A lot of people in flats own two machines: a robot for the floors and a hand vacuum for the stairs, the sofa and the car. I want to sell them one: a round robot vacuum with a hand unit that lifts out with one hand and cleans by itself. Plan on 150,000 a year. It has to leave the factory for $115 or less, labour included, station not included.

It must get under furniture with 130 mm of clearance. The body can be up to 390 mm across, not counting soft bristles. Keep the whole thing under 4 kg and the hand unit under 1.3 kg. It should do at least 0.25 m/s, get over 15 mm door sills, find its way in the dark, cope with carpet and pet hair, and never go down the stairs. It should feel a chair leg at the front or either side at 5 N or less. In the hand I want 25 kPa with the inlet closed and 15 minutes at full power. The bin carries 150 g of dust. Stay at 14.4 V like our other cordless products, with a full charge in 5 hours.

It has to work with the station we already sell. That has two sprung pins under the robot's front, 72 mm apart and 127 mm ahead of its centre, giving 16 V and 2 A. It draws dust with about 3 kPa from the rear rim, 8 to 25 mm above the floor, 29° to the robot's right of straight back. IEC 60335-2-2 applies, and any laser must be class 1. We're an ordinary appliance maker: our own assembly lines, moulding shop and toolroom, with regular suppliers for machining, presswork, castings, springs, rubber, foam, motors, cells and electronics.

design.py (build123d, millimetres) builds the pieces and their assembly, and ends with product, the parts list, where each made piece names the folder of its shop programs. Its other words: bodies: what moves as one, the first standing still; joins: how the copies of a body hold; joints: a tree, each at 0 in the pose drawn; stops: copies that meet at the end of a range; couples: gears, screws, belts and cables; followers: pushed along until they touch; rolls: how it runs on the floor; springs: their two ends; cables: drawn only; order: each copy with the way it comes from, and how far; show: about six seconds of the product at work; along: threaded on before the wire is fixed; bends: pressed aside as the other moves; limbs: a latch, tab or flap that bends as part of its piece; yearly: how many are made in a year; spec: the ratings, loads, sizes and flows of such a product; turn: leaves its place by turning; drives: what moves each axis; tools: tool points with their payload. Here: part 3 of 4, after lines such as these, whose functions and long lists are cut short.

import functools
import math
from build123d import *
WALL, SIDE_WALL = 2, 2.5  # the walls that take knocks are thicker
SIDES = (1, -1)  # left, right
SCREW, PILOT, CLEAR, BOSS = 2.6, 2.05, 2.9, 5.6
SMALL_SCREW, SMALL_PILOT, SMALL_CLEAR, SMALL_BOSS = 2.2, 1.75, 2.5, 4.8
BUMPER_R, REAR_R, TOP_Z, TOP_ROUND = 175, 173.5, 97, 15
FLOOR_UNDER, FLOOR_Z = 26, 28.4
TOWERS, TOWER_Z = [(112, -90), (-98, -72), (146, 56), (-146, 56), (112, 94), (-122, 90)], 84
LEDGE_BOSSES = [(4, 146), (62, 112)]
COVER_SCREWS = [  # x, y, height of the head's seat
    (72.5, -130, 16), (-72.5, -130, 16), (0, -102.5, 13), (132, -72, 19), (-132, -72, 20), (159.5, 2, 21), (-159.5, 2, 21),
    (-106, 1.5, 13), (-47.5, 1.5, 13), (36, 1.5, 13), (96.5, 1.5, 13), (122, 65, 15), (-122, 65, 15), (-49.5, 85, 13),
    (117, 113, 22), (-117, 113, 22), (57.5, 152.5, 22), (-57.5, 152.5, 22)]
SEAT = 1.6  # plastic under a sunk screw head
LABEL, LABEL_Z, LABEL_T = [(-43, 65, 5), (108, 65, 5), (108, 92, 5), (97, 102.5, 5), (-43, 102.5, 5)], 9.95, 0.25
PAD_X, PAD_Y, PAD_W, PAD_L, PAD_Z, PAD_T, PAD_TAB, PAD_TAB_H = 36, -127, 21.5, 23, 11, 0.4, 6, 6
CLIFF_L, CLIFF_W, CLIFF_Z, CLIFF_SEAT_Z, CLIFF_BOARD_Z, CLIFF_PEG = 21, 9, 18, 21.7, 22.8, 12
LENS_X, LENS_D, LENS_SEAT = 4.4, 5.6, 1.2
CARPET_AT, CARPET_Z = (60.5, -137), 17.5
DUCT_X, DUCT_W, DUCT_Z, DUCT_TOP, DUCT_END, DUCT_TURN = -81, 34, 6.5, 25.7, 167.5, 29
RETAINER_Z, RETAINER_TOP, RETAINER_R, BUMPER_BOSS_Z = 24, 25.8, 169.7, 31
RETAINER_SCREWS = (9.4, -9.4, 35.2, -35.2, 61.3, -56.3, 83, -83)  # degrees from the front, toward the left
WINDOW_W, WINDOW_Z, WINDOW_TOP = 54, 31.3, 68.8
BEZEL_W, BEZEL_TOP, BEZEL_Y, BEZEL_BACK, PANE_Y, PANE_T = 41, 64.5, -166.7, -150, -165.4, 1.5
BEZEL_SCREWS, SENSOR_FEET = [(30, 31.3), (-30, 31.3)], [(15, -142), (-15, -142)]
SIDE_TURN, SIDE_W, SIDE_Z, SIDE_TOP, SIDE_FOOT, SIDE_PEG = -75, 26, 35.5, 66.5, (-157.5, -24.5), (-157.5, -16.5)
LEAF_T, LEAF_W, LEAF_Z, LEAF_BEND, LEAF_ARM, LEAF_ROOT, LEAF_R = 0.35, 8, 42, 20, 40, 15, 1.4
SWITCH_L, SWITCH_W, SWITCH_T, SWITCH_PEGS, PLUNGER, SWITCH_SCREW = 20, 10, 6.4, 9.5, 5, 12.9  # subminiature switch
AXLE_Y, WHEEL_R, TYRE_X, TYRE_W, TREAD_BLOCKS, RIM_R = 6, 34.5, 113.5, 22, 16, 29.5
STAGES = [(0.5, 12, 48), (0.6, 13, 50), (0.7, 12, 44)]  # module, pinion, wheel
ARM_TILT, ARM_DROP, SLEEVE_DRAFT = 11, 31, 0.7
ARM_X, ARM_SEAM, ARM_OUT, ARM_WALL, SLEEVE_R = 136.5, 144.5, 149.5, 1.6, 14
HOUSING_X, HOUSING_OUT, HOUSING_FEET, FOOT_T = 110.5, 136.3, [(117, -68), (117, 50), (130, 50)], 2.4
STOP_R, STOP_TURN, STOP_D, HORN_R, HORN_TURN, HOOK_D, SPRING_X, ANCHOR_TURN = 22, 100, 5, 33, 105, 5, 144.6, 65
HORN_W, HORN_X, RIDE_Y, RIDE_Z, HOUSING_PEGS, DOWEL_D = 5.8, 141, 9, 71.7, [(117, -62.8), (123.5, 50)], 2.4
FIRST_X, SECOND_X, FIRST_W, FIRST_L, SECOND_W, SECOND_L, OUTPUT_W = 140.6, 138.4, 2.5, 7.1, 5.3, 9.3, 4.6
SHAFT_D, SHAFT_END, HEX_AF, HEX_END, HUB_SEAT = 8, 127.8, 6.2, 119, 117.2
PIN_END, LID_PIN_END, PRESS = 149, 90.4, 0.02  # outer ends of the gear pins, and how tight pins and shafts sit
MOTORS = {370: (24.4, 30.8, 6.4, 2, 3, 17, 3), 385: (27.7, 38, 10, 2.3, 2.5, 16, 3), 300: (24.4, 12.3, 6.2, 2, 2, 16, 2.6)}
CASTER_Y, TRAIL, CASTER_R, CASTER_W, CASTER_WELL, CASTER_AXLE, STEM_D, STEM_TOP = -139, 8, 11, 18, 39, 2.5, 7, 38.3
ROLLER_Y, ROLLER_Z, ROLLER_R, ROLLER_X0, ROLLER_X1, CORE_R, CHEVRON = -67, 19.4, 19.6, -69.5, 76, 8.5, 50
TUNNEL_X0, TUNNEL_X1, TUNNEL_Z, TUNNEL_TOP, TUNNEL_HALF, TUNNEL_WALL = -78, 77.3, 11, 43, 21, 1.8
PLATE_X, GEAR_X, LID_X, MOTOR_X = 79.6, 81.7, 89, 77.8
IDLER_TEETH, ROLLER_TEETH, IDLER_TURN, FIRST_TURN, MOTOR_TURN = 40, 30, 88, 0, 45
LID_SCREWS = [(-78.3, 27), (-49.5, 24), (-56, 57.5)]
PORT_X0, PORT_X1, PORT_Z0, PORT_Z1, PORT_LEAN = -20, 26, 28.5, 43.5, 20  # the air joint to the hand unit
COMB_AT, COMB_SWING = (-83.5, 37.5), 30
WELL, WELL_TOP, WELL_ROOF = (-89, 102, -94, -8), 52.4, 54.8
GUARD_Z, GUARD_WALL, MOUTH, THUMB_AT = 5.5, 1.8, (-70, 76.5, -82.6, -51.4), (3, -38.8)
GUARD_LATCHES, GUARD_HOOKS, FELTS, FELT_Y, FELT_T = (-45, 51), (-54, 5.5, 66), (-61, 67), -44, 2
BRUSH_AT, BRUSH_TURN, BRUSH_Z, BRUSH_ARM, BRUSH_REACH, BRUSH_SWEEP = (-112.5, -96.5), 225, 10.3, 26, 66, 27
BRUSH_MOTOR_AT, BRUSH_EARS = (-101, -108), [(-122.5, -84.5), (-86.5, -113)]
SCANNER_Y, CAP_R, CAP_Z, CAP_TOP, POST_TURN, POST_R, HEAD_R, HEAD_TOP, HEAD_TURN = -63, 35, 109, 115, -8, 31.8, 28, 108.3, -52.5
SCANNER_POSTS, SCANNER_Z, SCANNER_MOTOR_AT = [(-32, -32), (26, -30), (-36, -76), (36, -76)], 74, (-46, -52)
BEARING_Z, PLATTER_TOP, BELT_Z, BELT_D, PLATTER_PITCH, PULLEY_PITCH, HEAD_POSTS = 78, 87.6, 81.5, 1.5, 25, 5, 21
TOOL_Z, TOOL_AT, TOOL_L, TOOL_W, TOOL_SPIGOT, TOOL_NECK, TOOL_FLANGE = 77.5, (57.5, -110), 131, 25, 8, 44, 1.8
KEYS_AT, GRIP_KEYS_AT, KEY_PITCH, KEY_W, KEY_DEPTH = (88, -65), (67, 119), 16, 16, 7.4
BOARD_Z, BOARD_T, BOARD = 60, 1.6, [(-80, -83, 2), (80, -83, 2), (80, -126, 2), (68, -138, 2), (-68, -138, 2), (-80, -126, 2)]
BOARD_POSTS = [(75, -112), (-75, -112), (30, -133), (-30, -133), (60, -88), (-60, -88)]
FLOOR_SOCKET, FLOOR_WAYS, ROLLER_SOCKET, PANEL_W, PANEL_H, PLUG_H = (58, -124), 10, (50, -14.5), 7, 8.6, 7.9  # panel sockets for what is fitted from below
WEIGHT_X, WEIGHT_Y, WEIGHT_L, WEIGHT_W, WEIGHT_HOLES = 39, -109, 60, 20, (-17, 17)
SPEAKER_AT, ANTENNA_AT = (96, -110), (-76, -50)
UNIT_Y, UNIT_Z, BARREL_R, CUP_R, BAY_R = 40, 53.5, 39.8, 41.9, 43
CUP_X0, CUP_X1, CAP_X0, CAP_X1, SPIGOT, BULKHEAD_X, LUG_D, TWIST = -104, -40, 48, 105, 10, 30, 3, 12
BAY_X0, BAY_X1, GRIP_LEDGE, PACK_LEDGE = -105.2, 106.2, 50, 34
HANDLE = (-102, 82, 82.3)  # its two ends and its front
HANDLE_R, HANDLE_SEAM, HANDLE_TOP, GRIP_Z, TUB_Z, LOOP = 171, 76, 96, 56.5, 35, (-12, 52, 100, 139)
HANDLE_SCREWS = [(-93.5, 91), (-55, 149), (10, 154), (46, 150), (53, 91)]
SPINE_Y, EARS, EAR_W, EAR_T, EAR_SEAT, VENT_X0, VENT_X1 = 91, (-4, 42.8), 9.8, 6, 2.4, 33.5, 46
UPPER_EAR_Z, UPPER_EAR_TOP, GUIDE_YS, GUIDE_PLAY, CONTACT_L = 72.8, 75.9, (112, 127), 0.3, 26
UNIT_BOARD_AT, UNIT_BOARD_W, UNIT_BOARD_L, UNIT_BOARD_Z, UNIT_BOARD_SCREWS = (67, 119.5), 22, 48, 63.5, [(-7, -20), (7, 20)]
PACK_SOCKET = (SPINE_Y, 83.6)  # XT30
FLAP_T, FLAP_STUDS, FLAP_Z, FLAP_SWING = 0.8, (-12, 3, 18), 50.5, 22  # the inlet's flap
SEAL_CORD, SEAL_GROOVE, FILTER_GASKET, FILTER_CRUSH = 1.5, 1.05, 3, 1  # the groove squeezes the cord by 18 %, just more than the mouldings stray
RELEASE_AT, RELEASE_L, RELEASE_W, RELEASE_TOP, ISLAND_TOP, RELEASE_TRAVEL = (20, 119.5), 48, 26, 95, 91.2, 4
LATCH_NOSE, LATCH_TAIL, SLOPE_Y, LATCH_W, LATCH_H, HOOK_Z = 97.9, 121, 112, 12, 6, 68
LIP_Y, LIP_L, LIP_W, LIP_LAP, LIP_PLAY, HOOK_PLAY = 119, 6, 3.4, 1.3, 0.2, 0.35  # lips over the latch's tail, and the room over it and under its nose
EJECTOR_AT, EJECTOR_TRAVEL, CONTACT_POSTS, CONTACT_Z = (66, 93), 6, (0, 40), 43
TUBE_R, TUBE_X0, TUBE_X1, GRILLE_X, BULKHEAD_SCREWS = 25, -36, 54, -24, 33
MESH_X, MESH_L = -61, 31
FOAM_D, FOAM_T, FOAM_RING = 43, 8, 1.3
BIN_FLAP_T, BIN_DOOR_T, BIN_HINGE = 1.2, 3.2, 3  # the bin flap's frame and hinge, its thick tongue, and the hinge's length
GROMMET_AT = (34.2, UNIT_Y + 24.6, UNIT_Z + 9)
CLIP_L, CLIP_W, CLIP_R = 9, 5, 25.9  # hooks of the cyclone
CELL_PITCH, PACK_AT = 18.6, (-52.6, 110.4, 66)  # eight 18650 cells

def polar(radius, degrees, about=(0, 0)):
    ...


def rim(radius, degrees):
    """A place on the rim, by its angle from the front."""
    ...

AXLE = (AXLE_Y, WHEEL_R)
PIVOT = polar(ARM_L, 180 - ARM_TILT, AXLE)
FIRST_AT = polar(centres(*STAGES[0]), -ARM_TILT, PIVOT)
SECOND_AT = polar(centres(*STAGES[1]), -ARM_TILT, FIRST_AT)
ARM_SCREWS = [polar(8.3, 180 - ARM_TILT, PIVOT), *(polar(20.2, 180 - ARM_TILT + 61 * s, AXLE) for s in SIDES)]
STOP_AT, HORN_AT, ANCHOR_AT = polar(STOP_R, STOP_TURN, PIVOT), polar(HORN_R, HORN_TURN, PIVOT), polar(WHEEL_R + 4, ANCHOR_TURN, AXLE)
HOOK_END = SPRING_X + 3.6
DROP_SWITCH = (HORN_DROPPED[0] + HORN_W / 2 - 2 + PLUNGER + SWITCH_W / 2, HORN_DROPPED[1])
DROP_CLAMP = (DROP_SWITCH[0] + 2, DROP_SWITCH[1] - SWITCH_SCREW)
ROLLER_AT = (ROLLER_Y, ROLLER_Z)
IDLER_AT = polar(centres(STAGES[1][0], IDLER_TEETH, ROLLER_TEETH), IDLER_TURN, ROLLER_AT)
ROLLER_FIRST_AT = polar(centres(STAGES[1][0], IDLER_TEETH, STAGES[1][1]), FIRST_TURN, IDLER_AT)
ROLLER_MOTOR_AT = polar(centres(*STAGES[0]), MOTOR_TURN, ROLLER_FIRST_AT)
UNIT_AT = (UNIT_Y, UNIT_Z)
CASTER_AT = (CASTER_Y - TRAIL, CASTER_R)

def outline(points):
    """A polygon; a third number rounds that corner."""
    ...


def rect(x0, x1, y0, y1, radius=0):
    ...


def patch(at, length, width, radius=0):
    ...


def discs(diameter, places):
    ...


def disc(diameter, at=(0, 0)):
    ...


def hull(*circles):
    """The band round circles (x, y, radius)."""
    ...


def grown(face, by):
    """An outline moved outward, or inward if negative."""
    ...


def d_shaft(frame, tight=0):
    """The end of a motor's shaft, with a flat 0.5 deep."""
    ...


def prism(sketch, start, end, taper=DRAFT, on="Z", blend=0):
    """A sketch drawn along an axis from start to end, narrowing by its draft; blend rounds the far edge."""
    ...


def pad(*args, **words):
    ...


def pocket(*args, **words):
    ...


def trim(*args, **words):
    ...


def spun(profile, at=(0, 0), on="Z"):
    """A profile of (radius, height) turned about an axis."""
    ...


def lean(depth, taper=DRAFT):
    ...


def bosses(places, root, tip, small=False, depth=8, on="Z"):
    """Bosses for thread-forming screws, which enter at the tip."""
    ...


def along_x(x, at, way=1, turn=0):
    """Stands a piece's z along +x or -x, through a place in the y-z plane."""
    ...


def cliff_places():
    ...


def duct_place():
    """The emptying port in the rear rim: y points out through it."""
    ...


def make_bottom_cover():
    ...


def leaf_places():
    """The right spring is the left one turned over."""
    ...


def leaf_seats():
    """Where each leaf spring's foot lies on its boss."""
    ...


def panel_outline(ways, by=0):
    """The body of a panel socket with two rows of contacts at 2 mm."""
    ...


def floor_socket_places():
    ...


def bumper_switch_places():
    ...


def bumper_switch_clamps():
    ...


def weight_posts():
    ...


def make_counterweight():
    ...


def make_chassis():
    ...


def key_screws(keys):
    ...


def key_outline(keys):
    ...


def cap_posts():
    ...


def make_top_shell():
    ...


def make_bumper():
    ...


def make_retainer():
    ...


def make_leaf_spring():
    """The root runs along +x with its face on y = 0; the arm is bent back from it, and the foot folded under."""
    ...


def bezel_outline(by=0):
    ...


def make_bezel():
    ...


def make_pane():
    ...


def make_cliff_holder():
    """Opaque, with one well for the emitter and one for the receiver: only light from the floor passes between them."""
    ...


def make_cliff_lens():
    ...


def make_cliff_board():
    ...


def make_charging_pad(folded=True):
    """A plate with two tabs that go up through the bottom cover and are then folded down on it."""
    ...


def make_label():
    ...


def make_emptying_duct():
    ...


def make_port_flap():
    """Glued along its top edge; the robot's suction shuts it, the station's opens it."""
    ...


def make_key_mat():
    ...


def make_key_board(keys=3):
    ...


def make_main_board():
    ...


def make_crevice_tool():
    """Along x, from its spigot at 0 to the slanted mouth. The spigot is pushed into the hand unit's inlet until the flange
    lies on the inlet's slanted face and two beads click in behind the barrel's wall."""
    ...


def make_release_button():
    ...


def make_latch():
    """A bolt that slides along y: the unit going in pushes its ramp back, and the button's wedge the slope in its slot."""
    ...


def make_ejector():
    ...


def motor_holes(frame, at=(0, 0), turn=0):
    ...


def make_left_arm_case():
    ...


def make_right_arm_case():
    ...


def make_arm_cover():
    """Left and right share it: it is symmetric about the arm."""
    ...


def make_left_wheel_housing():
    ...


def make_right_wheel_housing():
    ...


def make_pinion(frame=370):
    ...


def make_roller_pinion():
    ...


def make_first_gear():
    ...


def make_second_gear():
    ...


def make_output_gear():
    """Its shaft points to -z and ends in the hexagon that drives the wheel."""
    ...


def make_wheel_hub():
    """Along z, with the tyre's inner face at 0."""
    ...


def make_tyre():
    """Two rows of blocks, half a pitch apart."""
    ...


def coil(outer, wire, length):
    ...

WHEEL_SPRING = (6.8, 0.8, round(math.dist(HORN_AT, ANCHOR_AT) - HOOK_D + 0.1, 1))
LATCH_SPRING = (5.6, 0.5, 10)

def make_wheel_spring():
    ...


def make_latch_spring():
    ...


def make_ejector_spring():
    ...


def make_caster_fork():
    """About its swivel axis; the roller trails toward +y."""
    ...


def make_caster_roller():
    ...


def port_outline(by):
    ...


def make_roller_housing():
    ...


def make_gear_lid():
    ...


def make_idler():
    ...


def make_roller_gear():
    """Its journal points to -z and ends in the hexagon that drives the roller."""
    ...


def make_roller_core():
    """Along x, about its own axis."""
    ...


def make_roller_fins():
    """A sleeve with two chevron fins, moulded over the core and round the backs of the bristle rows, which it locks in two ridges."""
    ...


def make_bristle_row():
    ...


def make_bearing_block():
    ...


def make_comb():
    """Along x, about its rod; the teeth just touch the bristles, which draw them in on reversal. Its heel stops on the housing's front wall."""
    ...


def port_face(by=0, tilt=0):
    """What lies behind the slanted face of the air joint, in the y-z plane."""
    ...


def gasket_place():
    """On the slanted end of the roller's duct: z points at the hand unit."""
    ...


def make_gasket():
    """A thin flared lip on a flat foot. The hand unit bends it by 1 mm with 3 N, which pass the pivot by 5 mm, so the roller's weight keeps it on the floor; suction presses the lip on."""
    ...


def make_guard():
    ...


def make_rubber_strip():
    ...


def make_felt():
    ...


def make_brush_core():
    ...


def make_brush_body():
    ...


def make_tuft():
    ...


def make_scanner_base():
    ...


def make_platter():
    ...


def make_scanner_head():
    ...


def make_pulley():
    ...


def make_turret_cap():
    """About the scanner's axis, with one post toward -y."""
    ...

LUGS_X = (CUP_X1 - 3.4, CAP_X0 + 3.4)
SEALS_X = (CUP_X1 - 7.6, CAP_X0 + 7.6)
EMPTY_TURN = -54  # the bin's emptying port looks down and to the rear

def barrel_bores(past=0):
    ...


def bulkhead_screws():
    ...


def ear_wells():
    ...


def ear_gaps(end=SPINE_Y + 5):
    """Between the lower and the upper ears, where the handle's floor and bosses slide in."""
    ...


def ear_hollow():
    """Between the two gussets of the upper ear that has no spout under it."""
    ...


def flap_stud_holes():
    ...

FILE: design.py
def barrel_blank():
    x0, x1, r = CUP_X1 - SPIGOT, CAP_X0 + SPIGOT, BARREL_R
    collar = lambda x, s: [(r, x), (r + 1.4, x + s * 0.05), (r + 1.4, x + s * 1.4), (r, x + s * 1.45)][::s]
    groove = lambda x: [(r, x - 1.05), (r - SEAL_GROOVE, x - 1), (r - SEAL_GROOVE, x + 1), (r, x + 1.05)]
    with BuildPart() as part:
        # Exhaust spout, and two pairs of ears that take the handle between them
        pad([rect(a, b, 65, HANDLE[2] - 0.2) for a, b in ((VENT_X0 - 1.7, EARS[1] + EAR_W / 2), (EARS[0] - EAR_W / 2, EARS[0] + EAR_W / 2))], UNIT_Z, UPPER_EAR_TOP)
        for face in (GRIP_Z + 0.2, GRIP_Z - EAR_T):
            pad([rect(x - EAR_W / 2, x + EAR_W / 2, 76, SPINE_Y + 5, 2) for x in EARS], UNIT_Z, face, 1)
        pad([rect(x - EAR_W / 2 + 0.4, x + EAR_W / 2 - 0.4, 76, SPINE_Y + 4.5, 2) for x in EARS], UPPER_EAR_Z - 0.1, UPPER_EAR_TOP, 1)
        add([*ear_wells(), *ear_gaps(), ear_hollow()], mode=Mode.SUBTRACT)
        pocket(discs(CLEAR, [(x, SPINE_Y) for x in EARS]), UPPER_EAR_TOP, UNIT_Z, 0)
        add(spun([(0, x0), (r - 0.4, x0), (r, x0 + 0.6), *groove(SEALS_X[0]), *collar(CUP_X1, 1), *collar(CAP_X0, -1), *groove(SEALS_X[1]), (r, x1 - 0.6), (r - 0.4, x1), (0, x1)], UNIT_AT, "X"))
        for s in SIDES:
            pad(discs(LUG_D, [(x, UNIT_Y) for x in LUGS_X]), UNIT_Z + s * (r - 1), UNIT_Z + s * (CUP_R - 0.2), 1)
        # Inlet with its slanted face
        add(prism(rect(PORT_X0 - 3.3, PORT_X1 + 3.3, PORT_Z0 - 4.4, PORT_Z1 + 3.3, 6.3), 20, -5, on="Y") & prism(port_face(), -40, 40, 0, "X"))
    return part.part


def make_barrel():
    with BuildPart() as part:
        add(barrel_blank())
        add(barrel_bores(), mode=Mode.SUBTRACT)
        pocket(disc(60, UNIT_AT), BULKHEAD_X, BULKHEAD_X - WALL, 0, "X")
        pad([hull((*p, SMALL_BOSS / 2), (*polar(37, 30 + 120 * k, UNIT_AT), 1.2)) for k, p in enumerate(bulkhead_screws())], BULKHEAD_X - 1, BULKHEAD_X - 7, on="X")
        pocket(discs(SMALL_PILOT, bulkhead_screws()), BULKHEAD_X, BULKHEAD_X - 6, on="X")
        pocket(port_outline(0), -5, 20, on="Y")
        add(flap_stud_holes(), mode=Mode.SUBTRACT)
        pocket(vent_outline(), HANDLE[2], 66, on="Y")
    return part.part


def vent_outline():
    return rect(VENT_X0, VENT_X1, 59.5, UPPER_EAR_Z - 0.1, 1.5)


def flap_face(by=0):
    """The barrel's bore on the bin's side, or so much inside it."""
    return prism(disc(75.2 - 2 * by, UNIT_AT), CUP_X1 - SPIGOT, BULKHEAD_X - WALL, on="X")


def make_inlet_flap():
    """It lies on the bore over the inlet, buttoned on by three studs. Suction swings it in against the motor tube, where it turns the air round the bore; at rest it keeps the dirt in."""
    outside = UNIT_Y - BARREL_R + 0.05
    studs = [(x, FLAP_Z) for x in FLAP_STUDS]
    with BuildPart() as part:
        add(flap_face() - flap_face(FLAP_T))
        trim(rect(PORT_X0 - 2.5, PORT_X1 + 1.6, PORT_Z0 - 1.8, FLAP_Z + 3.5, 2), -5, UNIT_Y, 0, "Y")
        pad(discs(2.4, studs), outside + 3.1, outside, 0, "Y")
        pad(discs(3.4, studs), outside, outside - 1.4, 30, "Y")
    return part.part


def bayonet(lug_x, mouth):
    """The L-shaped slot of a twist lock, seen from above; the seal's friction keeps the lug in its end."""
    side = UNIT_Y + CUP_R * math.sin(math.radians(TWIST))
    slot = LUG_D / 2 + 0.12
    return hull((lug_x, UNIT_Y, slot), (lug_x, side, slot + 0.01)) + hull((lug_x, side, slot + 0.2), (mouth, side, slot + 0.5))


def bayonet_cuts(lug_x, mouth, reach=4):
    cut = prism(bayonet(lug_x, mouth), UNIT_Z + CUP_R - 4.5, UNIT_Z + CUP_R + reach, 0)
    return [cut, cut.rotate(Axis((0, *UNIT_AT), (1, 0, 0)), 180)]


def empty_place():
    """At the bin's emptying port: z points out through it."""
    return Pos(DUCT_X, *UNIT_AT) * Rot(EMPTY_TURN - 90, 0, 0)


def empty_port(reach=9):
    y, z = polar(CUP_R - 1.4, EMPTY_TURN, UNIT_AT)
    return prism(patch((DUCT_X, y + 0.2), 26, 9.2, 2), z + 10, z - reach, -0.5)


def cup(rim_x, end_x, blend):
    """A cup along x that slips over the barrel. Its mouth is wider, so that the slots of the twist lock pass the seal without touching."""
    way = math.copysign(1, end_x - rim_x)
    with BuildPart() as part:
        pad(disc(2 * CUP_R, UNIT_AT), rim_x, end_x, on="X", blend=blend)
        pocket(disc(2 * BARREL_R + 0.5, UNIT_AT), rim_x, end_x - way * 1.9, on="X", blend=blend - 1.9)
        mouth = [(0, 0), (BARREL_R + 0.7, 0), (BARREL_R + 0.62, 5.6), (BARREL_R, 6.6), (0, 6.6)]
        add(spun([(r, rim_x + way * deep) for r, deep in mouth[:: int(way)]], UNIT_AT, "X"), mode=Mode.SUBTRACT)
    return part.part


def bin_blank():
    with BuildPart() as part:
        add(cup(CUP_X1, CUP_X0, 5))
        # A ring on the end wall keeps mesh and cyclone on their seats
        pad(disc(16, UNIT_AT) - disc(13.4, UNIT_AT), CUP_X0 + 1, MESH_X - MESH_L - 0.1, 1, "X")
    return part.part


def make_bin():
    with BuildPart() as part:
        add(bin_blank())
        add([*bayonet_cuts(LUGS_X[0], CUP_X1 + 1), empty_port()], mode=Mode.SUBTRACT)
    return part.part


def make_bin_flap():
    """A patch on the bin: its frame seals on the duct, and the tongue inside it opens when the station draws.
    The tongue is thick but for its hinge, so that the unit's own suction cannot draw it into the bin."""
    ends, root = (CUP_X1 - DUCT_X, CUP_X0 - DUCT_X), -6.8
    tongue = rect(-14.1, 14.1, -9, 7.5, 1)
    with BuildPart() as part:
        pad(disc(2 * (CUP_R + BIN_FLAP_T)), *ends, on="X")
        add(prism(disc(2 * (CUP_R + BIN_DOOR_T)), *ends, on="X") & prism(tongue & rect(-20, 20, root + BIN_HINGE, 20), CUP_R - 5, CUP_R + 5, 0))
        pocket(disc(2 * CUP_R), *ends, on="X")
        trim(patch((0, 0), DUCT_W + 2, 23, 2), CUP_R - 5, CUP_R + 5, 0)
        pocket(rect(-15.1, 15.1, root, 8.5, 2) - tongue, CUP_R - 5, CUP_R + 5, 0)
    return part.part


def filter_cap_blank():
    with BuildPart() as part:
        add(cup(CAP_X0, CAP_X1, 11))
        pad(disc(44, UNIT_AT) - disc(41.2, UNIT_AT), CAP_X1 - 1.5, CAP_X1 - 6, on="X")
        pocket(discs(7, [polar(26.3, 30 * k, UNIT_AT) for k in range(12)]), CAP_X1, CAP_X1 - 2.5, 1, "X")  # exhaust, behind the filter
    return part.part


def make_filter_cap():
    with BuildPart() as part:
        add(filter_cap_blank())
        add(bayonet_cuts(LUGS_X[1], CAP_X0 - 1), mode=Mode.SUBTRACT)
    return part.part


def tube_blank():
    with BuildPart() as part:
        pad(disc(2 * TUBE_R + 4.4, UNIT_AT), BULKHEAD_X, TUBE_X0, on="X")
        pad(disc(2 * TUBE_R + 4.8, UNIT_AT), BULKHEAD_X, TUBE_X1, on="X")
        pad(disc(74.4, UNIT_AT), BULKHEAD_X, BULKHEAD_X + WALL, on="X")
        pocket(disc(2 * TUBE_R + 1.2, UNIT_AT), TUBE_X1, GRILLE_X + WALL, on="X")
        pocket(disc(2 * TUBE_R, UNIT_AT), TUBE_X0, GRILLE_X, on="X")
        # A ring round the foam backs the prefilter's rim against the suction
        pad(disc(FOAM_D + 2 * FOAM_RING, UNIT_AT) - disc(FOAM_D, UNIT_AT), GRILLE_X, GRILLE_X - FOAM_T + 0.1, 1, "X")
        grille = disc(36, UNIT_AT) - [Pos(*UNIT_AT) * Rot(0, 0, 60 * k) * patch((0, 0), 50, 1.6) for k in range(3)] - disc(8, UNIT_AT)
        pocket(grille, GRILLE_X, GRILLE_X + WALL, 0, "X")
        pocket(discs(SMALL_CLEAR, bulkhead_screws()), BULKHEAD_X, BULKHEAD_X + WALL, 0, "X")
        # Notch for the motor's cable
        pocket(rect(UNIT_Y + 15, UNIT_Y + 35, UNIT_Z + 6, UNIT_Z + 12), TUBE_X1, GROMMET_AT[0], on="X")
    return part.part


def tube_grooves(reach=3):
    """Where the cyclone's two hooks catch."""
    return [prism(patch((TUBE_X0 + CLIP_L + 1.3, UNIT_Y), 3.6, CLIP_W + 3), UNIT_Z + s * CLIP_R, UNIT_Z + s * (CLIP_R + reach), -1) for s in SIDES]


def make_motor_tube():
    with BuildPart() as part:
        add(tube_blank())
        add(tube_grooves(), mode=Mode.SUBTRACT)
    return part.part


def make_grommet():
    """It slides into the notch astride the motor's leads, so that no air passes the filter by."""
    with BuildPart() as part:
        pad(outline([(0, -3.55), (TUBE_X1 - GROMMET_AT[0], -3.55, 0.5), (TUBE_X1 - GROMMET_AT[0], 3.55, 0.5), (0, 3.55), (0, 1.1), (5.9, 1.1, 0.8), (5.9, -1.1, 0.8), (0, -1.1)]), 0, 1.5, 0)
    return part.part


def make_filter_gasket():
    """Sponge between the motor tube and the pleated filter, which the filter cap squeezes by a third."""
    with BuildPart() as part:
        pad(disc(2 * TUBE_R + 4.6) - disc(2 * TUBE_R - 4), 0, FILTER_GASKET, 0)
    return part.part


def make_motor_sleeve():
    x0 = GRILLE_X + WALL
    with BuildPart() as part:
        add(spun([(17, x0), (TUBE_R + 0.1, x0), (TUBE_R + 0.45, x0 + 42), (22.4, x0 + 42), (22.4, x0 + 2.5), (17, x0 + 2.5)], on="X"))
    return part.part


def make_cyclone():
    x0 = TUBE_X0
    with BuildPart() as part:
        outside = [(TUBE_R - 0.2, x0 + 4), (TUBE_R - 0.1, x0), (TUBE_R + 1.7, x0), (TUBE_R + 1.65, x0 - 1.6), (TUBE_R + 0.5, x0 - 1.7), (17.8, MESH_X + 1), (17.7, MESH_X), (16.74, MESH_X), (16.67, MESH_X - 4)]
        add(spun([*outside, (15.2, MESH_X - 4), (15.4, MESH_X + 1), (TUBE_R - 1.7, x0 - 1), (TUBE_R - 1.5, x0 + 4)], on="X"))
        # The rim is flush with the motor tube, so that what comes in can reach the bin. Two hooks over windows; a fingernail lifts them to get at the filters
        pad([rect(-CLIP_W, CLIP_W, s * TUBE_R, s * (CLIP_R + 3), 1) for s in SIDES], x0, x0 - 1.5, on="X")
        tip, inner = x0 + CLIP_L, CLIP_R + 1
        hook = [(x0 - 1, inner), (tip - 0.4, inner - 0.1), (tip - 0.2, CLIP_R + 0.2), (tip + 0.8, CLIP_R + 0.25), (tip + 2.8, inner + 0.1), (tip + 2.8, inner + 1), (x0 - 1, inner + 1.3)]
        pocket([rect(-CLIP_W / 2 - 0.4, CLIP_W / 2 + 0.4, s * (CLIP_R - 0.1), s * (inner + 0.1)) for s in SIDES], x0 - 2, x0 + 0.5, 1, "X")
        for s in SIDES:
            add(prism(outline([(x, s * r) for x, r in hook[::s]]), -CLIP_W, CLIP_W, 0, "Y") & prism(rect(-CLIP_W / 2, CLIP_W / 2, -35, 35), x0 - 1, tip + 3, 1.5, "X"))
    return part.part


def make_foam_filter():
    with BuildPart() as part:
        pad(disc(FOAM_D), 0, FOAM_T, 0)
    return part.part


def make_pack_pad():
    with BuildPart() as part:
        pad(patch((0, 0), 60, 44, 3), 0, 1.5, 0)
    return part.part


def handle_plan(inset):
    x0, x1, y0 = HANDLE
    with BuildSketch() as plan:
        add(rect(x0, x1, y0, 200) & disc(2 * HANDLE_R))
        for corner, radius in (((x0, y0), 7), ((x1, y0), 7), ((x1, 150), 25), ((x0, 137), 12)):
            fillet(plan.vertices().sort_by_distance((*corner, 0))[0], radius)
    return grown(plan.face(), -inset), grown(rect(*LOOP, 8), inset)


def handle_upper_body(inset):
    plan, loop = handle_plan(inset)
    return prism(plan - loop, HANDLE_SEAM, HANDLE_TOP - inset, 1, blend=6 - inset)


def handle_lower_body(inset):
    plan, loop = handle_plan(inset)
    tub = grown(outline([(HANDLE[0] + 0.3, HANDLE[2] + 0.3, 7), (LOOP[0] - 0.3, HANDLE[2] + 0.3, 5), (LOOP[0] - 0.3, 141, 5), (-92, 141, 8), (HANDLE[0] + 0.3, 132, 8)]), -inset)
    return prism(plan - loop, HANDLE_SEAM, GRIP_Z + inset, blend=4 - inset) + prism(tub, HANDLE_SEAM, TUB_Z + inset, blend=3.5 - inset)


def grip_keys_place():
    return Pos(*GRIP_KEYS_AT) * Rot(0, 0, 90)


def unit_board_screws():
    return [(UNIT_BOARD_AT[0] + x, UNIT_BOARD_AT[1] + y) for x, y in UNIT_BOARD_SCREWS]


def make_handle_top():
    under = HANDLE_TOP - WALL
    with BuildPart() as part:
        add(handle_upper_body(0) - handle_upper_body(WALL))
        add([solid & handle_upper_body(1) for solid in prism(discs(BOSS, HANDLE_SCREWS), HANDLE_TOP, HANDLE_SEAM)])
        pad(discs(BOSS - 0.4, HANDLE_SCREWS), HANDLE_SEAM, HANDLE_SEAM - 0.8, 15)  # spigots that locate it
        pocket(discs(PILOT, HANDLE_SCREWS), HANDLE_SEAM - 0.8, HANDLE_SEAM + 14)
        pocket([patch((4 + 6 * k, SPINE_Y), 3.6, 10, 1) for k in range(7)], HANDLE_TOP, under - 4, 1)
        pocket(grip_keys_place() * grown(key_outline(2), 0.15), HANDLE_TOP, under - 0.5)
        bosses([(GRIP_KEYS_AT[0], GRIP_KEYS_AT[1] + x) for x, _ in key_screws(2)], under + 0.5, HANDLE_TOP - KEY_DEPTH, small=True, depth=6)
    return part.part


def make_handle_bottom():
    with BuildPart() as part:
        add(handle_lower_body(0) - handle_lower_body(WALL))
        add([solid & handle_lower_body(1) for solid in prism(discs(9, HANDLE_SCREWS), TUB_Z, HANDLE_SEAM)])
        pocket(discs(6.2, HANDLE_SCREWS), TUB_Z, HANDLE_SEAM - WALL - 0.4)
        pocket(discs(BOSS - 0.3, HANDLE_SCREWS), HANDLE_SEAM, HANDLE_SEAM - 0.8, 15)
        pocket(discs(CLEAR, HANDLE_SCREWS), HANDLE_SEAM, HANDLE_SEAM - 3, 0)
        # Two posts stand between the barrel's ears and take a screw from each end
        ears, middle = [(x, SPINE_Y) for x in EARS], (GRIP_Z + UPPER_EAR_Z) / 2
        pad(discs(BOSS + 0.4, ears), GRIP_Z + 1, UPPER_EAR_Z)
        for face in (GRIP_Z, UPPER_EAR_Z):
            pocket(discs(PILOT, ears), face, middle)
        bosses(unit_board_screws(), GRIP_Z + 1, UNIT_BOARD_Z, small=True, depth=5.6)
        # Notches for the exhaust, the upper ears and the latch's hook, and the seat of the contact plate
        pocket(rect(VENT_X0, EARS[1] + EAR_W / 2, 80, HANDLE[2] + 3), HANDLE_SEAM, 60.6)
        pocket(patch((EARS[0], HANDLE[2]), EAR_W, 6), HANDLE_SEAM, UPPER_EAR_Z - 0.3)
        pocket(patch((RELEASE_AT[0], LOOP[2] - 1), LATCH_W + 2, 5), HANDLE_SEAM, HOOK_Z - HOOK_PLAY)
        pocket(patch((RELEASE_AT[0], SPINE_Y), CONTACT_L - 1.8, 8.2, 1), GRIP_Z + 3, GRIP_Z - 1)
        # Ribs at both ends of the battery
        pad([patch((PACK_AT[0] + s * 35.6, PACK_AT[1]), 1.5, 26) for s in SIDES], TUB_Z + 1, 50)
    return part.part




def make_screw(d, length, head=None, high=None):
    """A pan head with a cross recess; the shank points to -z."""
    head, high = head or round(1.9 * d, 1), high or 0.83 * d
    with BuildPart() as part:
        add(spun([(0, -length), (0.1 * d, -length), (d / 2, 0.8 * d - length), (d / 2, 0), (head / 2, 0), (head / 2, 0.58 * high), (head / 3, high), (0, high)]))
        pocket(patch((0, 0), d, 0.24 * d) + patch((0, 0), 0.24 * d, d), high, 0.46 * high, 0)
    return part.part


def make_motor_screw(d, head, high):
    """An ISO 7045 pan head screw, 4 long."""
    with BuildPart() as part:
        add(spun([(0, -4), (d / 2 - 0.3, -4), (d / 2, -3.7), (d / 2, 0), (head / 2, 0), (head / 2, 0.45 * high), (0.29 * head, high), (0, high)]))
        pocket(patch((0, 0), d, 0.24 * d) + patch((0, 0), 0.24 * d, d), high, 0.4 * high, 0)
    return part.part


def make_pin(d, length):
    with BuildPart() as part:
        add(spun([(0, 0), (d / 2 - 0.2, 0), (d / 2, 0.2), (d / 2, length - 0.2), (d / 2 - 0.2, length), (0, length)]))
    return part.part


def make_ring(bore, outside, width):
    return coil(outside, (outside - bore) / 2, width)


def make_motor(frame):
    """A brushed motor's can with its face at z = 0, two tapped holes and two tags."""
    d, length, pilot, shaft, thread, _, depth = MOTORS[frame]
    bore = shaft / 2 + 0.02
    with BuildPart() as part:
        add(spun([(bore, -length - 1.5), (3.5, -length - 1.5), (3.5, -length), (d / 2, -length, 0.8), (d / 2, 0, 1), (pilot / 2, 0), (pilot / 2, 1.5), (bore, 1.5)]))
        pocket(discs(thread, motor_holes(frame)), 0, -depth, 0)
        pad([patch((s * (d / 2 - 3), 0), 0.5, 2.5) for s in SIDES], -length, -length - 2, 0)
    return part.part


def make_wheel_motor():
    with BuildPart() as part:
        add(make_motor(370))
        pad(disc(24) - disc(4), -32.4, -33.4, 0)  # Hall board
        pad(patch((9, 0), 4, 9), -33.4, -37, 0)  # its socket
    return part.part


def make_motor_shaft(frame, front, flat, back, magnet=0):
    with BuildPart() as part:
        pad(disc(MOTORS[frame][3]), -back, front - flat, 0)
        pad(d_shaft(frame), front - flat, front, 0)
        if magnet:
            pad(disc(magnet), -back, -back + 2.5, 0)
    return part.part


def make_brush_gearmotor():
    with BuildPart() as part:
        pad(hull((*BRUSH_AT, 11), (*BRUSH_MOTOR_AT, 11.01)), FLOOR_Z, FLOOR_Z + 13, 0, blend=1.5)
        pad([hull((*ear, 4), (*near, 4.01)) for ear, near in zip(BRUSH_EARS, (BRUSH_AT, BRUSH_MOTOR_AT))], FLOOR_Z, FLOOR_Z + WALL, 0)
        pad(disc(14, BRUSH_AT), FLOOR_Z, BRUSH_Z + 12.5, 0)
        pad(disc(20, BRUSH_MOTOR_AT) & patch(BRUSH_MOTOR_AT, 15, 30), FLOOR_Z + 13, FLOOR_Z + 38, 0, blend=1)
        pocket(discs(CLEAR, BRUSH_EARS), FLOOR_Z, FLOOR_Z + WALL, 0)
        pocket(disc(7.3, BRUSH_AT), BRUSH_Z, FLOOR_Z + 8, 0)
    return part.part


def make_brush_stub():
    with BuildPart() as part:
        pad(disc(7.2), BRUSH_Z + 12, FLOOR_Z + 7.9, 0)
        pad(patch((0, 0), 5.1, 5.1), BRUSH_Z + 12, BRUSH_Z + 2.5)
        pad(outline([(s * x, BRUSH_Z + z) for s in SIDES for x, z in ((2.4, 9.1), (3, 10.2), (3, 10.5), (2.5, 10.65))[::s]]), -1.5, 1.5, 0, "Y")
        pocket(patch((0, 0), 1.2, 8), BRUSH_Z, FLOOR_Z + 1, 0)
    return part.part


def make_switch():
    """Lying on z = 0, its plunger toward -y."""
    with BuildPart() as part:
        pad(patch((0, 0), SWITCH_L, SWITCH_W, 0.8) - discs(2.3, [(s * SWITCH_PEGS / 2, 2) for s in SIDES]), 0, SWITCH_T, 0)
        pocket(disc(2.7, (0, SWITCH_T / 2)), -SWITCH_W / 2, 3, 0, "Y")
        pad([rect(x - 0.8, x + 0.8, SWITCH_W / 2, SWITCH_W / 2 + 3) for x in (-7.5, 7.5)], SWITCH_T / 2 - 0.25, SWITCH_T / 2 + 0.25, 0)
    return part.part


def make_plunger():
    with BuildPart() as part:
        pad(disc(2.6, (0, SWITCH_T / 2)), 3 - PLUNGER + 0.5, -SWITCH_W / 2 - PLUNGER, 0, "Y", blend=0.6)
    return part.part


def make_front_sensor():
    with BuildPart() as part:
        pad(bezel_outline(-1.7), BEZEL_BACK, PANE_Y + PANE_T + 0.4, 0, "Y")
        pad(discs(7, [(-10, 52), (10, 52), (0, 40)]), PANE_Y + PANE_T + 1, PANE_Y + PANE_T, 0, "Y")
        pad(rect(-33, 33, FLOOR_Z + 0.3, WINDOW_TOP + 5, 2) - discs(SMALL_CLEAR, BEZEL_SCREWS), BEZEL_BACK, BEZEL_BACK + WALL, 0, "Y")
        pad([rect(x - 4, x + 4, BEZEL_BACK + 1, y + 3.5, 1) - disc(SMALL_CLEAR, (x, y)) for x, y in SENSOR_FEET], FLOOR_Z + 6, FLOOR_Z + 6 + SEAT, 0)
    return part.part


def make_side_sensor():
    with BuildPart() as part:
        body = prism(rect(-12, 12, SIDE_Z - 1.5, SIDE_TOP - 0.5, 3), -159, -167, 0, "Y", blend=0.8)
        add(body.moved(Rot(0, 0, SIDE_TURN)))
        pad(hull((*SIDE_FOOT, 2.8), (*SIDE_PEG, 2.5), (*rim(161, SIDE_TURN - 2), 1.8)) - disc(SMALL_CLEAR, SIDE_FOOT) - disc(DOWEL_D, SIDE_PEG), FLOOR_Z + 6, FLOOR_Z + 6 + SEAT, 0)
    return part.part


def make_can(d, high):
    with BuildPart() as part:
        pad(disc(d), 0, high, 0, blend=0.5)
    return part.part


def make_antenna():
    with BuildPart() as part:
        pad(patch((0, 0), 10, 36, 1), 0, 0.4, 0)
    return part.part


def make_laser_core():
    """Laser and camera behind the head's two windows, with the turning coil under them."""
    with BuildPart() as part:
        pad(rect(-15, 15, -17, 14, 3), PLATTER_TOP, HEAD_TOP - 1.6, 0)
        pad(discs(7, [(s * 5.2, 101.8) for s in SIDES]), -17, -23, 0, "Y")
        pad(disc(14.06), PLATTER_TOP, BEARING_Z + 2, 0)
    return part.part


def make_belt():
    with BuildPart() as part:
        path = hull((0, SCANNER_Y, PLATTER_PITCH), (*SCANNER_MOTOR_AT, PULLEY_PITCH)).outer_wire()
        with BuildSketch(Plane(path @ 0, z_dir=path % 0)):
            Circle(BELT_D / 2)
        sweep(path=path)
    return part.part


def make_bay_contacts():
    x = RELEASE_AT[0]
    with BuildPart() as part:
        pad(rect(CONTACT_POSTS[0] - 3.5, CONTACT_POSTS[1] + 3.5, SPINE_Y - 4, SPINE_Y + 3.5, 2) - discs(CLEAR, [(p, SPINE_Y) for p in CONTACT_POSTS]), CONTACT_Z, CONTACT_Z + WALL, 0)
        pad(patch((x, SPINE_Y - 0.5), CONTACT_L, 8, 1), CONTACT_Z, GRIP_LEDGE + 3, 0, blend=0.8)
        pad(discs(1.6, [(x - 10 + 4 * k, SPINE_Y) for k in range(6)]), GRIP_LEDGE + 3, GRIP_Z - 1, 0)
    return part.part


def make_unit_contacts():
    with BuildPart() as part:
        pad(patch((0, 0), CONTACT_L - 2, 8, 1), GRIP_Z, GRIP_Z + 4)
        pad(patch((0, 0), CONTACT_L, 9.4, 1), GRIP_Z, GRIP_Z - 1, 0)
    return part.part


def make_panel_socket(ways, panel):
    """It snaps into a panel of this thickness, whose top is at z = 0; its plug comes from below."""
    end = ways / 2 + 2
    with BuildPart() as part:
        pad(panel_outline(ways), -panel - 2, PANEL_H, 0)
        pad(panel_outline(ways, 1), 0, 1, 0)
        pad([outline([(s * x, z - panel) for x, z in ((end - 0.2, -1.8), (end + 0.5, -0.4), (end + 0.5, -0.05), (end - 0.2, -0.05))[::s]]) for s in SIDES], -1.5, 1.5, 0, "Y")
        pocket(plug_outline(ways), -panel - 2, 2, 0)
    return part.part


def plug_outline(ways):
    """One corner is cut off as its key."""
    x, y = ways / 2 + 1, PANEL_W / 2 - 1
    return outline([(-x, -y), (x, -y), (x, y - 1.2), (x - 1.2, y), (-x, y)])


def make_panel_plug(ways):
    with BuildPart() as part:
        pad(plug_outline(ways), 2, -PLUG_H, 0)
    return part.part


def xt30_outline(by=0):
    return grown(outline([(-5.1, -2.6, 0.5), (5.1, -2.6, 2.2), (5.1, 2.6, 2.2), (-5.1, 2.6, 0.5)]), by)

def make_fan_plug():
    """The XT30 on the suction motor's leads, along x from the pack's end."""
    with BuildPart() as part:
        pad(xt30_outline(-0.45), 2, 8, 0, "X")
        pad(xt30_outline(), 8, 16, 0, "X")
    return part.part


def make_battery():
    """Eight cells along x in three columns, sleeved, with the protection board on top of the middle one and an XT30 socket for the fan."""
    step = CELL_PITCH * math.sqrt(3) / 2
    cells = [(s * step, CELL_PITCH * k) for s in SIDES for k in (-1, 0, 1)] + [(0, s * CELL_PITCH / 2) for s in SIDES]
    with BuildPart() as part:
        pad([disc(CELL_PITCH + 0.2, at) for at in cells], -34.7, 34.7, 0, "X")
        pad(patch((0, 0), 2 * step, 2 * CELL_PITCH), -34.7, 34.7, 0, "X")
        pad(rect(-30, 30, -8, 8), CELL_PITCH, CELL_PITCH + 4, 0)
        socket = Pos(PACK_SOCKET[0] - PACK_AT[1], PACK_SOCKET[1] - PACK_AT[2])
        pad(socket * xt30_outline(), 34.7, 34.7 + 8, 0, "X")
        pocket(socket * xt30_outline(-0.45), 34.7 + 2, 34.7 + 8, 0, "X")
    return part.part


def make_suction_motor():
    """Along z from its intake: shroud, stator on three struts, and the inverter board."""
    with BuildPart() as part:
        add(spun([(9, 0), (22.5, 0, 2), (22.5, 40), (20.5, 40), (20.5, 8), (9, 2)]))
        add(spun([(2.05, 15), (14, 15), (14, 54), (18, 54), (18, 56), (0, 56), (0, 50), (2.05, 50)]))
        pad([Rot(0, 0, 120 * k) * rect(13, 21, -0.8, 0.8) for k in range(3)], 17, 38, 0)
    return part.part


def make_impeller():
    with BuildPart() as part:
        add(spun([(0, 3), (3, 3), (6, 9), (18, 13), (18, 14.5), (2, 14.5), (2, 49.9), (0, 49.9)]))
        blades = prism([Rot(0, 0, 40 * k) * Pos(5, 0) * Rot(0, 0, 35) * rect(0, 14, -0.3, 0.3) for k in range(9)], 3, 14, 0)
        room = spun([(0, 3), (9, 3), (18, 7.7), (18, 14), (0, 14)])
        add([blade & room for blade in blades])
    return part.part


def make_mesh():
    """An etched stainless thimble along z"""
    with BuildPart() as part:
        add(spun([(16.7, 0), (17, 0), (17, MESH_L, 1.5), (0, MESH_L), (0, MESH_L - 0.3), (16.7, MESH_L - 0.3, 1.2)]))
        holes = prism([patch((0, z), 2.4, 4) for z in (8, 13.5, 19, 24.5)], -15, -19, 0, "Y")
        add([Rot(0, 0, 15 * k) * hole for k in range(24) for hole in holes], mode=Mode.SUBTRACT)
    return part.part


def pleats(inner, outer, count=30):
    return outline([polar(outer if k % 2 else inner, 180 * k / count) for k in range(2 * count)])


def make_pleated_filter():
    length = CAP_X1 - 6 - TUBE_X1 - FILTER_GASKET + FILTER_CRUSH
    with BuildPart() as part:
        pad(pleats(23, 31) - pleats(21, 29), 3, length - 2, 0)
        pad(disc(64) - disc(41), 0, 3, 0)
        pad(disc(64), length - 2, length, 0)
        pad(disc(58) - disc(2 * TUBE_R + 4.7), 0, -5, 0)
    return part.part


def make_prefilter():
    """A pleated cone along z, which stands in cyclone and mesh ahead of the motor: 140 cm2 of medium."""
    cone = lambda by: Solid.make_loft([(Pos(0, 0, z) * pleats(r - 5.5 - by, r - by, 24)).outer_wire() for z, r in ((3, 20), (54, 10))], ruled=True)
    with BuildPart() as part:
        add(spun([(14, 0), (TUBE_R - 1.5, 0), (TUBE_R - 1.62, 3), (14, 3)]))
        add(cone(0) - cone(1.2))
        pad(disc(21), 54, 56, 0)
    return part.part


def make_o_ring():
    with BuildPart() as part:
        Torus(BARREL_R - SEAL_GROOVE + SEAL_CORD / 2, SEAL_CORD / 2)
    return part.part


# ---------------------------------------------------------------- Places


def meshed(turn, teeth, at, next_teeth, next_at):
    """How far the next gear is turned, so that its gaps meet this gear's teeth."""
    line = math.degrees(math.atan2(next_at[1] - at[1], next_at[0] - at[0]))
    return line + 180 + 180 / next_teeth - (turn - line) * teeth / next_teeth


SECOND_PHASE = meshed(0, STAGES[2][2], AXLE, STAGES[2][1], SECOND_AT)
FIRST_PHASE = meshed(SECOND_PHASE, STAGES[1][2], SECOND_AT, STAGES[1][1], FIRST_AT)
PINION_PHASE = meshed(FIRST_PHASE, STAGES[0][2], FIRST_AT, STAGES[0][1], PIVOT)
IDLER_PHASE = meshed(0, ROLLER_TEETH, ROLLER_AT, IDLER_TEETH, IDLER_AT)
ROLLER_FIRST_PHASE = meshed(IDLER_PHASE, IDLER_TEETH, IDLER_AT, STAGES[1][1], ROLLER_FIRST_AT)
ROLLER_PINION_PHASE = meshed(ROLLER_FIRST_PHASE, STAGES[0][2], ROLLER_FIRST_AT, STAGES[0][1], ROLLER_MOTOR_AT)

OVER = Rot(180, 0, 0)
ARM_FRAME = Pos(0, *PIVOT) * Rot(-ARM_TILT, 0, 0)
HEAD = Pos(0, SCANNER_Y) * Rot(0, 0, HEAD_TURN)
BRUSH = Pos(*BRUSH_AT) * Rot(0, 0, BRUSH_TURN)
ROLLER = Pos(0, *ROLLER_AT)
KEYS, GRIP_KEYS = Pos(*KEYS_AT, TOP_Z), Pos(0, 0, HANDLE_TOP) * grip_keys_place()
KEY_BOARD = Pos(0, 0, -KEY_DEPTH - BOARD_T)
SWITCHES = [*(Pos(s * (ARM_X + 1 - SWITCH_T / 2), *DROP_SWITCH) * Rot(0, 90 * s, 0) for s in SIDES), *bumper_switch_places()]
SPRING_WAY = (Vector(0, *ANCHOR_AT) - Vector(0, *HORN_AT)).normalized()
SPRING_ENDS = [[Vector(s * SPRING_X, *HORN_AT) + SPRING_WAY * (HOOK_D / 2 - 0.1 + run) for run in (0, WHEEL_SPRING[2])] for s in SIDES]
LATCH_SPRING_ENDS = [(RELEASE_AT[0], LATCH_TAIL + run, HOOK_Z + LATCH_H / 2) for run in (0, LATCH_SPRING[2])]
TOOL = Pos(*TOOL_AT, TOOL_Z + 9.55) * Rot(0, -1.37, 0)  # it lies on its flange and its tip
HANDS = (("left", 1, 1), ("right", -1, 2))  # name, side, copy


def from_above(places, z):
    return [Pos(p[0], p[1], z) for p in places]


def from_below(places, z):
    return [Pos(p[0], p[1], z) * OVER for p in places]


FASTENERS = {
    "Screw": {
        "cover": [Pos(*p) * OVER for p in COVER_SCREWS],
        "shell": [*from_below(TOWERS, TOWER_Z - WALL), *from_below(LEDGE_BOSSES, FLOOR_UNDER)],
        "wheel housings": [Pos(s * x, y, FLOOR_Z + FOOT_T - lean(x - HOUSING_X - 2)) for s in SIDES for x, y in HOUSING_FEET],
        **{f"{hand} hub": [along_x(s * HUB_SEAT, AXLE, -s)] for hand, s, _ in HANDS},
        "brush drive": from_above(BRUSH_EARS, FLOOR_Z + WALL),
        "main board": from_above(BOARD_POSTS, BOARD_Z + BOARD_T),
        "scanner": from_above(SCANNER_POSTS, SCANNER_Z + WALL),
        "contacts": from_above([(x, SPINE_Y) for x in CONTACT_POSTS], CONTACT_Z + WALL),
        "handle": from_below(HANDLE_SCREWS, HANDLE_SEAM - WALL - 0.4),
        "ears": from_below([(x, SPINE_Y) for x in EARS], GRIP_Z - EAR_SEAT),
        "upper ears": from_above([(x, SPINE_Y) for x in EARS], UPPER_EAR_TOP),
    },
    "Small screw": {
        "retainer": from_below([rim(RETAINER_R, a) for a in RETAINER_SCREWS], RETAINER_Z),
        **{f"{hand} arm": [along_x(s * (ARM_SEAM + SEAT), p, s) for p in ARM_SCREWS] for hand, s, _ in HANDS},
        "gear lid": [along_x(LID_X + WALL, p) for p in LID_SCREWS],
        "leaf springs": [Pos(seat.X, seat.Y, seat.Z + LEAF_T) for seat in leaf_seats()],
        "bezel": [Pos(x, BEZEL_BACK + WALL, z) * Rot(-90, 0, 0) for x, z in BEZEL_SCREWS],
        "sensors": from_above([*SENSOR_FEET, SIDE_FOOT], FLOOR_Z + 6 + SEAT),
        "head": [HEAD * Pos(s * HEAD_POSTS, 0, HEAD_TOP - 4.5 + SEAT) for s in SIDES],
        "cap": from_below(cap_posts(), TOP_Z - WALL),
        "keys": [KEYS * KEY_BOARD * Pos(*p) * OVER for p in key_screws(3)],
        "grip keys": [GRIP_KEYS * KEY_BOARD * Pos(*p) * OVER for p in key_screws(2)],
        "motor tube": [along_x(BULKHEAD_X + WALL, p) for p in bulkhead_screws()],
        "unit board": from_above(unit_board_screws(), UNIT_BOARD_Z + BOARD_T),
    },
    "Washer screw": {
        **{f"{hand} stop": [along_x(s * (ARM_X + WALL + 0.2), STOP_AT, s)] for hand, s, _ in HANDS},
        **{f"{hand} hooks": [along_x(s * HOOK_END, at, s) for at in (HORN_AT, ANCHOR_AT)] for hand, s, _ in HANDS},
        **{f"{hand} switch": [along_x(s * (ARM_X + 1 + SWITCH_T / 2), DROP_CLAMP, s)] for hand, s, _ in HANDS},
        "bumper switches": from_above(bumper_switch_clamps(), FLOOR_Z + SWITCH_T),
        "caster": [Pos(0, CASTER_Y, STEM_TOP)],
        "counterweights": from_above(weight_posts(), FLOOR_Z + WEIGHT_W),
    },
    "Motor screw": {"roller motor": [along_x(PLATE_X, p) for p in motor_holes(385, ROLLER_MOTOR_AT, MOTOR_TURN)]},
    "Wheel motor screw": {f"{hand} motor": [along_x(s * (ARM_X + ARM_WALL), p, s) for p in motor_holes(370, PIVOT, -ARM_TILT)] for hand, s, _ in HANDS},
    "Scanner motor screw": {"scanner motor": from_above(motor_holes(300, SCANNER_MOTOR_AT), SCANNER_Z + WALL)},
}


def fasteners(kind):
    return [place for places in FASTENERS[kind].values() for place in places]


def screws(*uses):
    """The names of the screws that have these uses."""
    return [f"{kind}-{k}" for kind, sets in FASTENERS.items() for k, use in enumerate((use for use, places in sets.items() for _ in places), 1) if use in uses]


def copies(piece, places):
    return [place * piece for place in places]


def pair(x, at, turn=0):
    """The left and the right copy of a piece that lies along a wheel module's shaft."""
    return [along_x(s * x, at, s, turn) for s in SIDES]


if __name__ == "__main__":
    assembly = Compound(children=[
        Location() * make_chassis(),  # Chassis-1
        Location() * make_bottom_cover(),  # Bottom cover-1
        Location() * make_top_shell(),  # Top shell-1
        Location() * make_bumper(),  # Bumper-1
        Location() * make_retainer(),  # Bumper retainer-1
        *copies(make_leaf_spring(), leaf_places()),  # Leaf spring
        *copies(make_switch(), SWITCHES),  # Switch
        *copies(make_plunger(), SWITCHES),  # Switch plunger
        Location() * make_bezel(),  # Sensor bezel-1
        Location() * make_pane(),  # Sensor pane-1
        Location() * make_front_sensor(),  # Front sensor-1
        Location() * make_side_sensor(),  # Wall sensor-1
        Pos(*CARPET_AT, CARPET_Z) * make_can(12, 5),  # Carpet sensor-1
        *copies(make_cliff_holder(), cliff_places()),  # Cliff holder
        *copies(make_cliff_lens(), [place * Pos(s * LENS_X, 0) for place in cliff_places() for s in SIDES]),  # Cliff lens
        *copies(make_cliff_board(), [place * Pos(0, 0, CLIFF_BOARD_Z + 1) * OVER for place in cliff_places()]),  # Cliff board
        *copies(make_charging_pad(), [Pos(s * PAD_X, PAD_Y, PAD_Z - PAD_T) for s in SIDES]),  # Charging pad
        Pos(0, 0, LABEL_Z - LABEL_T) * make_label(),  # Label-1
        Location() * make_emptying_duct(),  # Emptying duct-1
        duct_place() * Pos(0, 0.85, DUCT_Z + WALL + 0.8) * Rot(90, 0, 0) * make_port_flap(),  # Port flap-1
        *copies(make_counterweight(), [Pos(s * WEIGHT_X, WEIGHT_Y, FLOOR_Z) for s in SIDES]),  # Counterweight
        Pos(0, 0, BOARD_Z) * make_main_board(),  # Main board-1
        Pos(*SPEAKER_AT, FLOOR_Z + 4.5) * OVER * make_can(20, 4.5),  # Speaker-1
        Pos(*ANTENNA_AT, WELL_ROOF) * make_antenna(),  # Antenna-1
        KEYS * make_key_mat(),  # Key mat-1
        KEYS * KEY_BOARD * make_key_board(),  # Key board-1
        TOOL * make_crevice_tool(),  # Crevice tool-1
        Pos(*RELEASE_AT) * make_release_button(),  # Release button-1
        Pos(RELEASE_AT[0], 0) * make_latch(),  # Latch-1
        Pos(LATCH_SPRING_ENDS[0]) * Rot(-90, 0, 0) * make_latch_spring(),  # Latch spring-1
        Pos(*EJECTOR_AT) * make_ejector(),  # Ejector-1
        Pos(*EJECTOR_AT, FLOOR_Z) * make_ejector_spring(),  # Ejector spring-1
        Location() * make_bay_contacts(),  # Bay contacts-1
        *copies(make_panel_socket(FLOOR_WAYS, FLOOR_Z - FLOOR_UNDER), floor_socket_places()),  # Floor socket
        *copies(make_panel_plug(FLOOR_WAYS), floor_socket_places()),  # Floor plug
        Pos(*ROLLER_SOCKET, WELL_ROOF) * make_panel_socket(2, WELL_ROOF - WELL_TOP),  # Roller socket-1
        Pos(*ROLLER_SOCKET, WELL_ROOF) * make_panel_plug(2),  # Roller plug-1
        Location() * make_left_wheel_housing(),  # Left wheel housing-1
        Location() * make_right_wheel_housing(),  # Right wheel housing-1
        Location() * make_left_arm_case(),  # Left arm case-1
        Location() * make_right_arm_case(),  # Right arm case-1
        *copies(make_arm_cover(), [Location(), ARM_FRAME * Rot(0, 180, 0) * ARM_FRAME.inverse()]),  # Arm cover
        *copies(make_wheel_motor(), pair(ARM_X, PIVOT, -ARM_TILT)),  # Wheel motor
        *copies(make_motor_shaft(370, 7.5, 3.7, 36.5, magnet=13), pair(ARM_X, PIVOT, PINION_PHASE)),  # Wheel motor shaft
        *copies(make_pinion(), pair(FIRST_X - 0.25, PIVOT, PINION_PHASE)),  # Pinion
        along_x(LID_X - 3.1, ROLLER_MOTOR_AT, 1, ROLLER_PINION_PHASE) * make_roller_pinion(),  # Roller pinion-1
        *copies(make_first_gear(), [*pair(FIRST_X, FIRST_AT, FIRST_PHASE), along_x(GEAR_X + FIRST_L, ROLLER_FIRST_AT, -1, ROLLER_FIRST_PHASE)]),  # First gear
        *copies(make_second_gear(), pair(SECOND_X, SECOND_AT, SECOND_PHASE)),  # Second gear
        *copies(make_output_gear(), pair(SECOND_X + 0.2, AXLE)),  # Output gear
        *copies(make_pin(2, 12), [*pair(PIN_END - 12, FIRST_AT), *(along_x(LID_PIN_END - 12, p) for p in (ROLLER_FIRST_AT, IDLER_AT))]),  # Gear pin
        *copies(make_pin(2.5, 16), pair(PIN_END - 16, SECOND_AT)),  # Second gear pin
        *copies(make_ring(SHAFT_D + 0.03, 11, 8), pair(ARM_X + ARM_WALL - 8, AXLE)),  # Wheel bush
        *copies(make_wheel_hub(), pair(TYRE_X, AXLE)),  # Wheel hub
        *copies(make_tyre(), pair(TYRE_X, AXLE)),  # Tyre
        *copies(make_wheel_spring(), [Plane(ends[0], z_dir=SPRING_WAY).location for ends in SPRING_ENDS]),  # Wheel spring
        Pos(0, CASTER_Y) * Rot(0, 0, 180) * make_caster_fork(),  # Caster fork-1
        along_x(0, CASTER_AT) * make_caster_roller(),  # Caster roller-1
        along_x(-13, CASTER_AT) * make_pin(CASTER_AXLE, 26),  # Caster axle-1
        Location() * make_roller_housing(),  # Roller housing-1
        Location() * make_gear_lid(),  # Gear lid-1
        along_x(MOTOR_X, ROLLER_MOTOR_AT, 1, MOTOR_TURN) * make_motor(385),  # Roller motor-1
        along_x(MOTOR_X, ROLLER_MOTOR_AT, 1, ROLLER_PINION_PHASE) * make_motor_shaft(385, 11.5, 3.5, 39.5),  # Roller motor shaft-1
        along_x(GEAR_X, IDLER_AT, 1, IDLER_PHASE) * make_idler(),  # Idler-1
        along_x(GEAR_X, ROLLER_AT) * make_roller_gear(),  # Roller gear-1
        along_x(GEAR_X - 3.2, ROLLER_AT) * make_ring(12.03, 15, 3),  # Roller bush-1
        ROLLER * make_roller_core(),  # Roller core-1
        ROLLER * make_roller_fins(),  # Roller fins-1
        *copies(make_bristle_row(), [ROLLER * Rot(turn, 0, 0) for turn in (90, 270)]),  # Bristle row
        along_x(ROLLER_X0, ROLLER_AT) * make_ring(7, 13, 5),  # Roller bearing outer-1
        along_x(ROLLER_X0, ROLLER_AT) * make_ring(4, 6.9, 5),  # Roller bearing inner-1
        ROLLER * make_bearing_block(),  # Bearing block-1
        Pos(0, *COMB_AT) * make_comb(),  # Comb-1
        *copies(make_pin(2, 8), [along_x(TUNNEL_X0 - WALL, COMB_AT), along_x(PLATE_X, COMB_AT, -1)]),  # Comb pin
        gasket_place() * make_gasket(),  # Port gasket-1
        Location() * make_guard(),  # Guard-1
        Location() * make_rubber_strip(),  # Rubber strip-1
        *copies(make_felt(), [Pos(x, FELT_Y, GUARD_Z + 0.5 - FELT_T) for x in FELTS]),  # Felt pad
        Location() * make_brush_gearmotor(),  # Brush gearmotor-1
        BRUSH * make_brush_stub(),  # Brush stub-1
        BRUSH * make_brush_core(),  # Brush core-1
        BRUSH * make_brush_body(),  # Brush body-1
        *copies(make_tuft(), [BRUSH * Rot(0, 0, 120 * k) for k in range(3)]),  # Tuft
        Location() * make_scanner_base(),  # Scanner base-1
        Pos(0, SCANNER_Y, BEARING_Z) * make_ring(25, 28.8, 7),  # Scanner bearing inner-1
        Pos(0, SCANNER_Y, BEARING_Z) * make_ring(28.9, 37, 7),  # Scanner bearing outer-1
        Pos(0, SCANNER_Y, SCANNER_Z) * make_can(21.3, 5),  # Scanner coil-1
        HEAD * make_platter(),  # Platter-1
        HEAD * make_laser_core(),  # Laser core-1
        HEAD * make_scanner_head(),  # Scanner head-1
        Pos(*SCANNER_MOTOR_AT, SCANNER_Z) * make_motor(300),  # Scanner motor-1
        Pos(*SCANNER_MOTOR_AT, SCANNER_Z) * make_motor_shaft(300, 10, 5, 13.5),  # Scanner motor shaft-1
        Pos(*SCANNER_MOTOR_AT) * make_pulley(),  # Pulley-1
        Pos(0, 0, BELT_Z) * make_belt(),  # Scanner belt-1
        Pos(0, SCANNER_Y) * Rot(0, 0, POST_TURN) * make_turret_cap(),  # Turret cap-1
        Location() * make_barrel(),  # Barrel-1
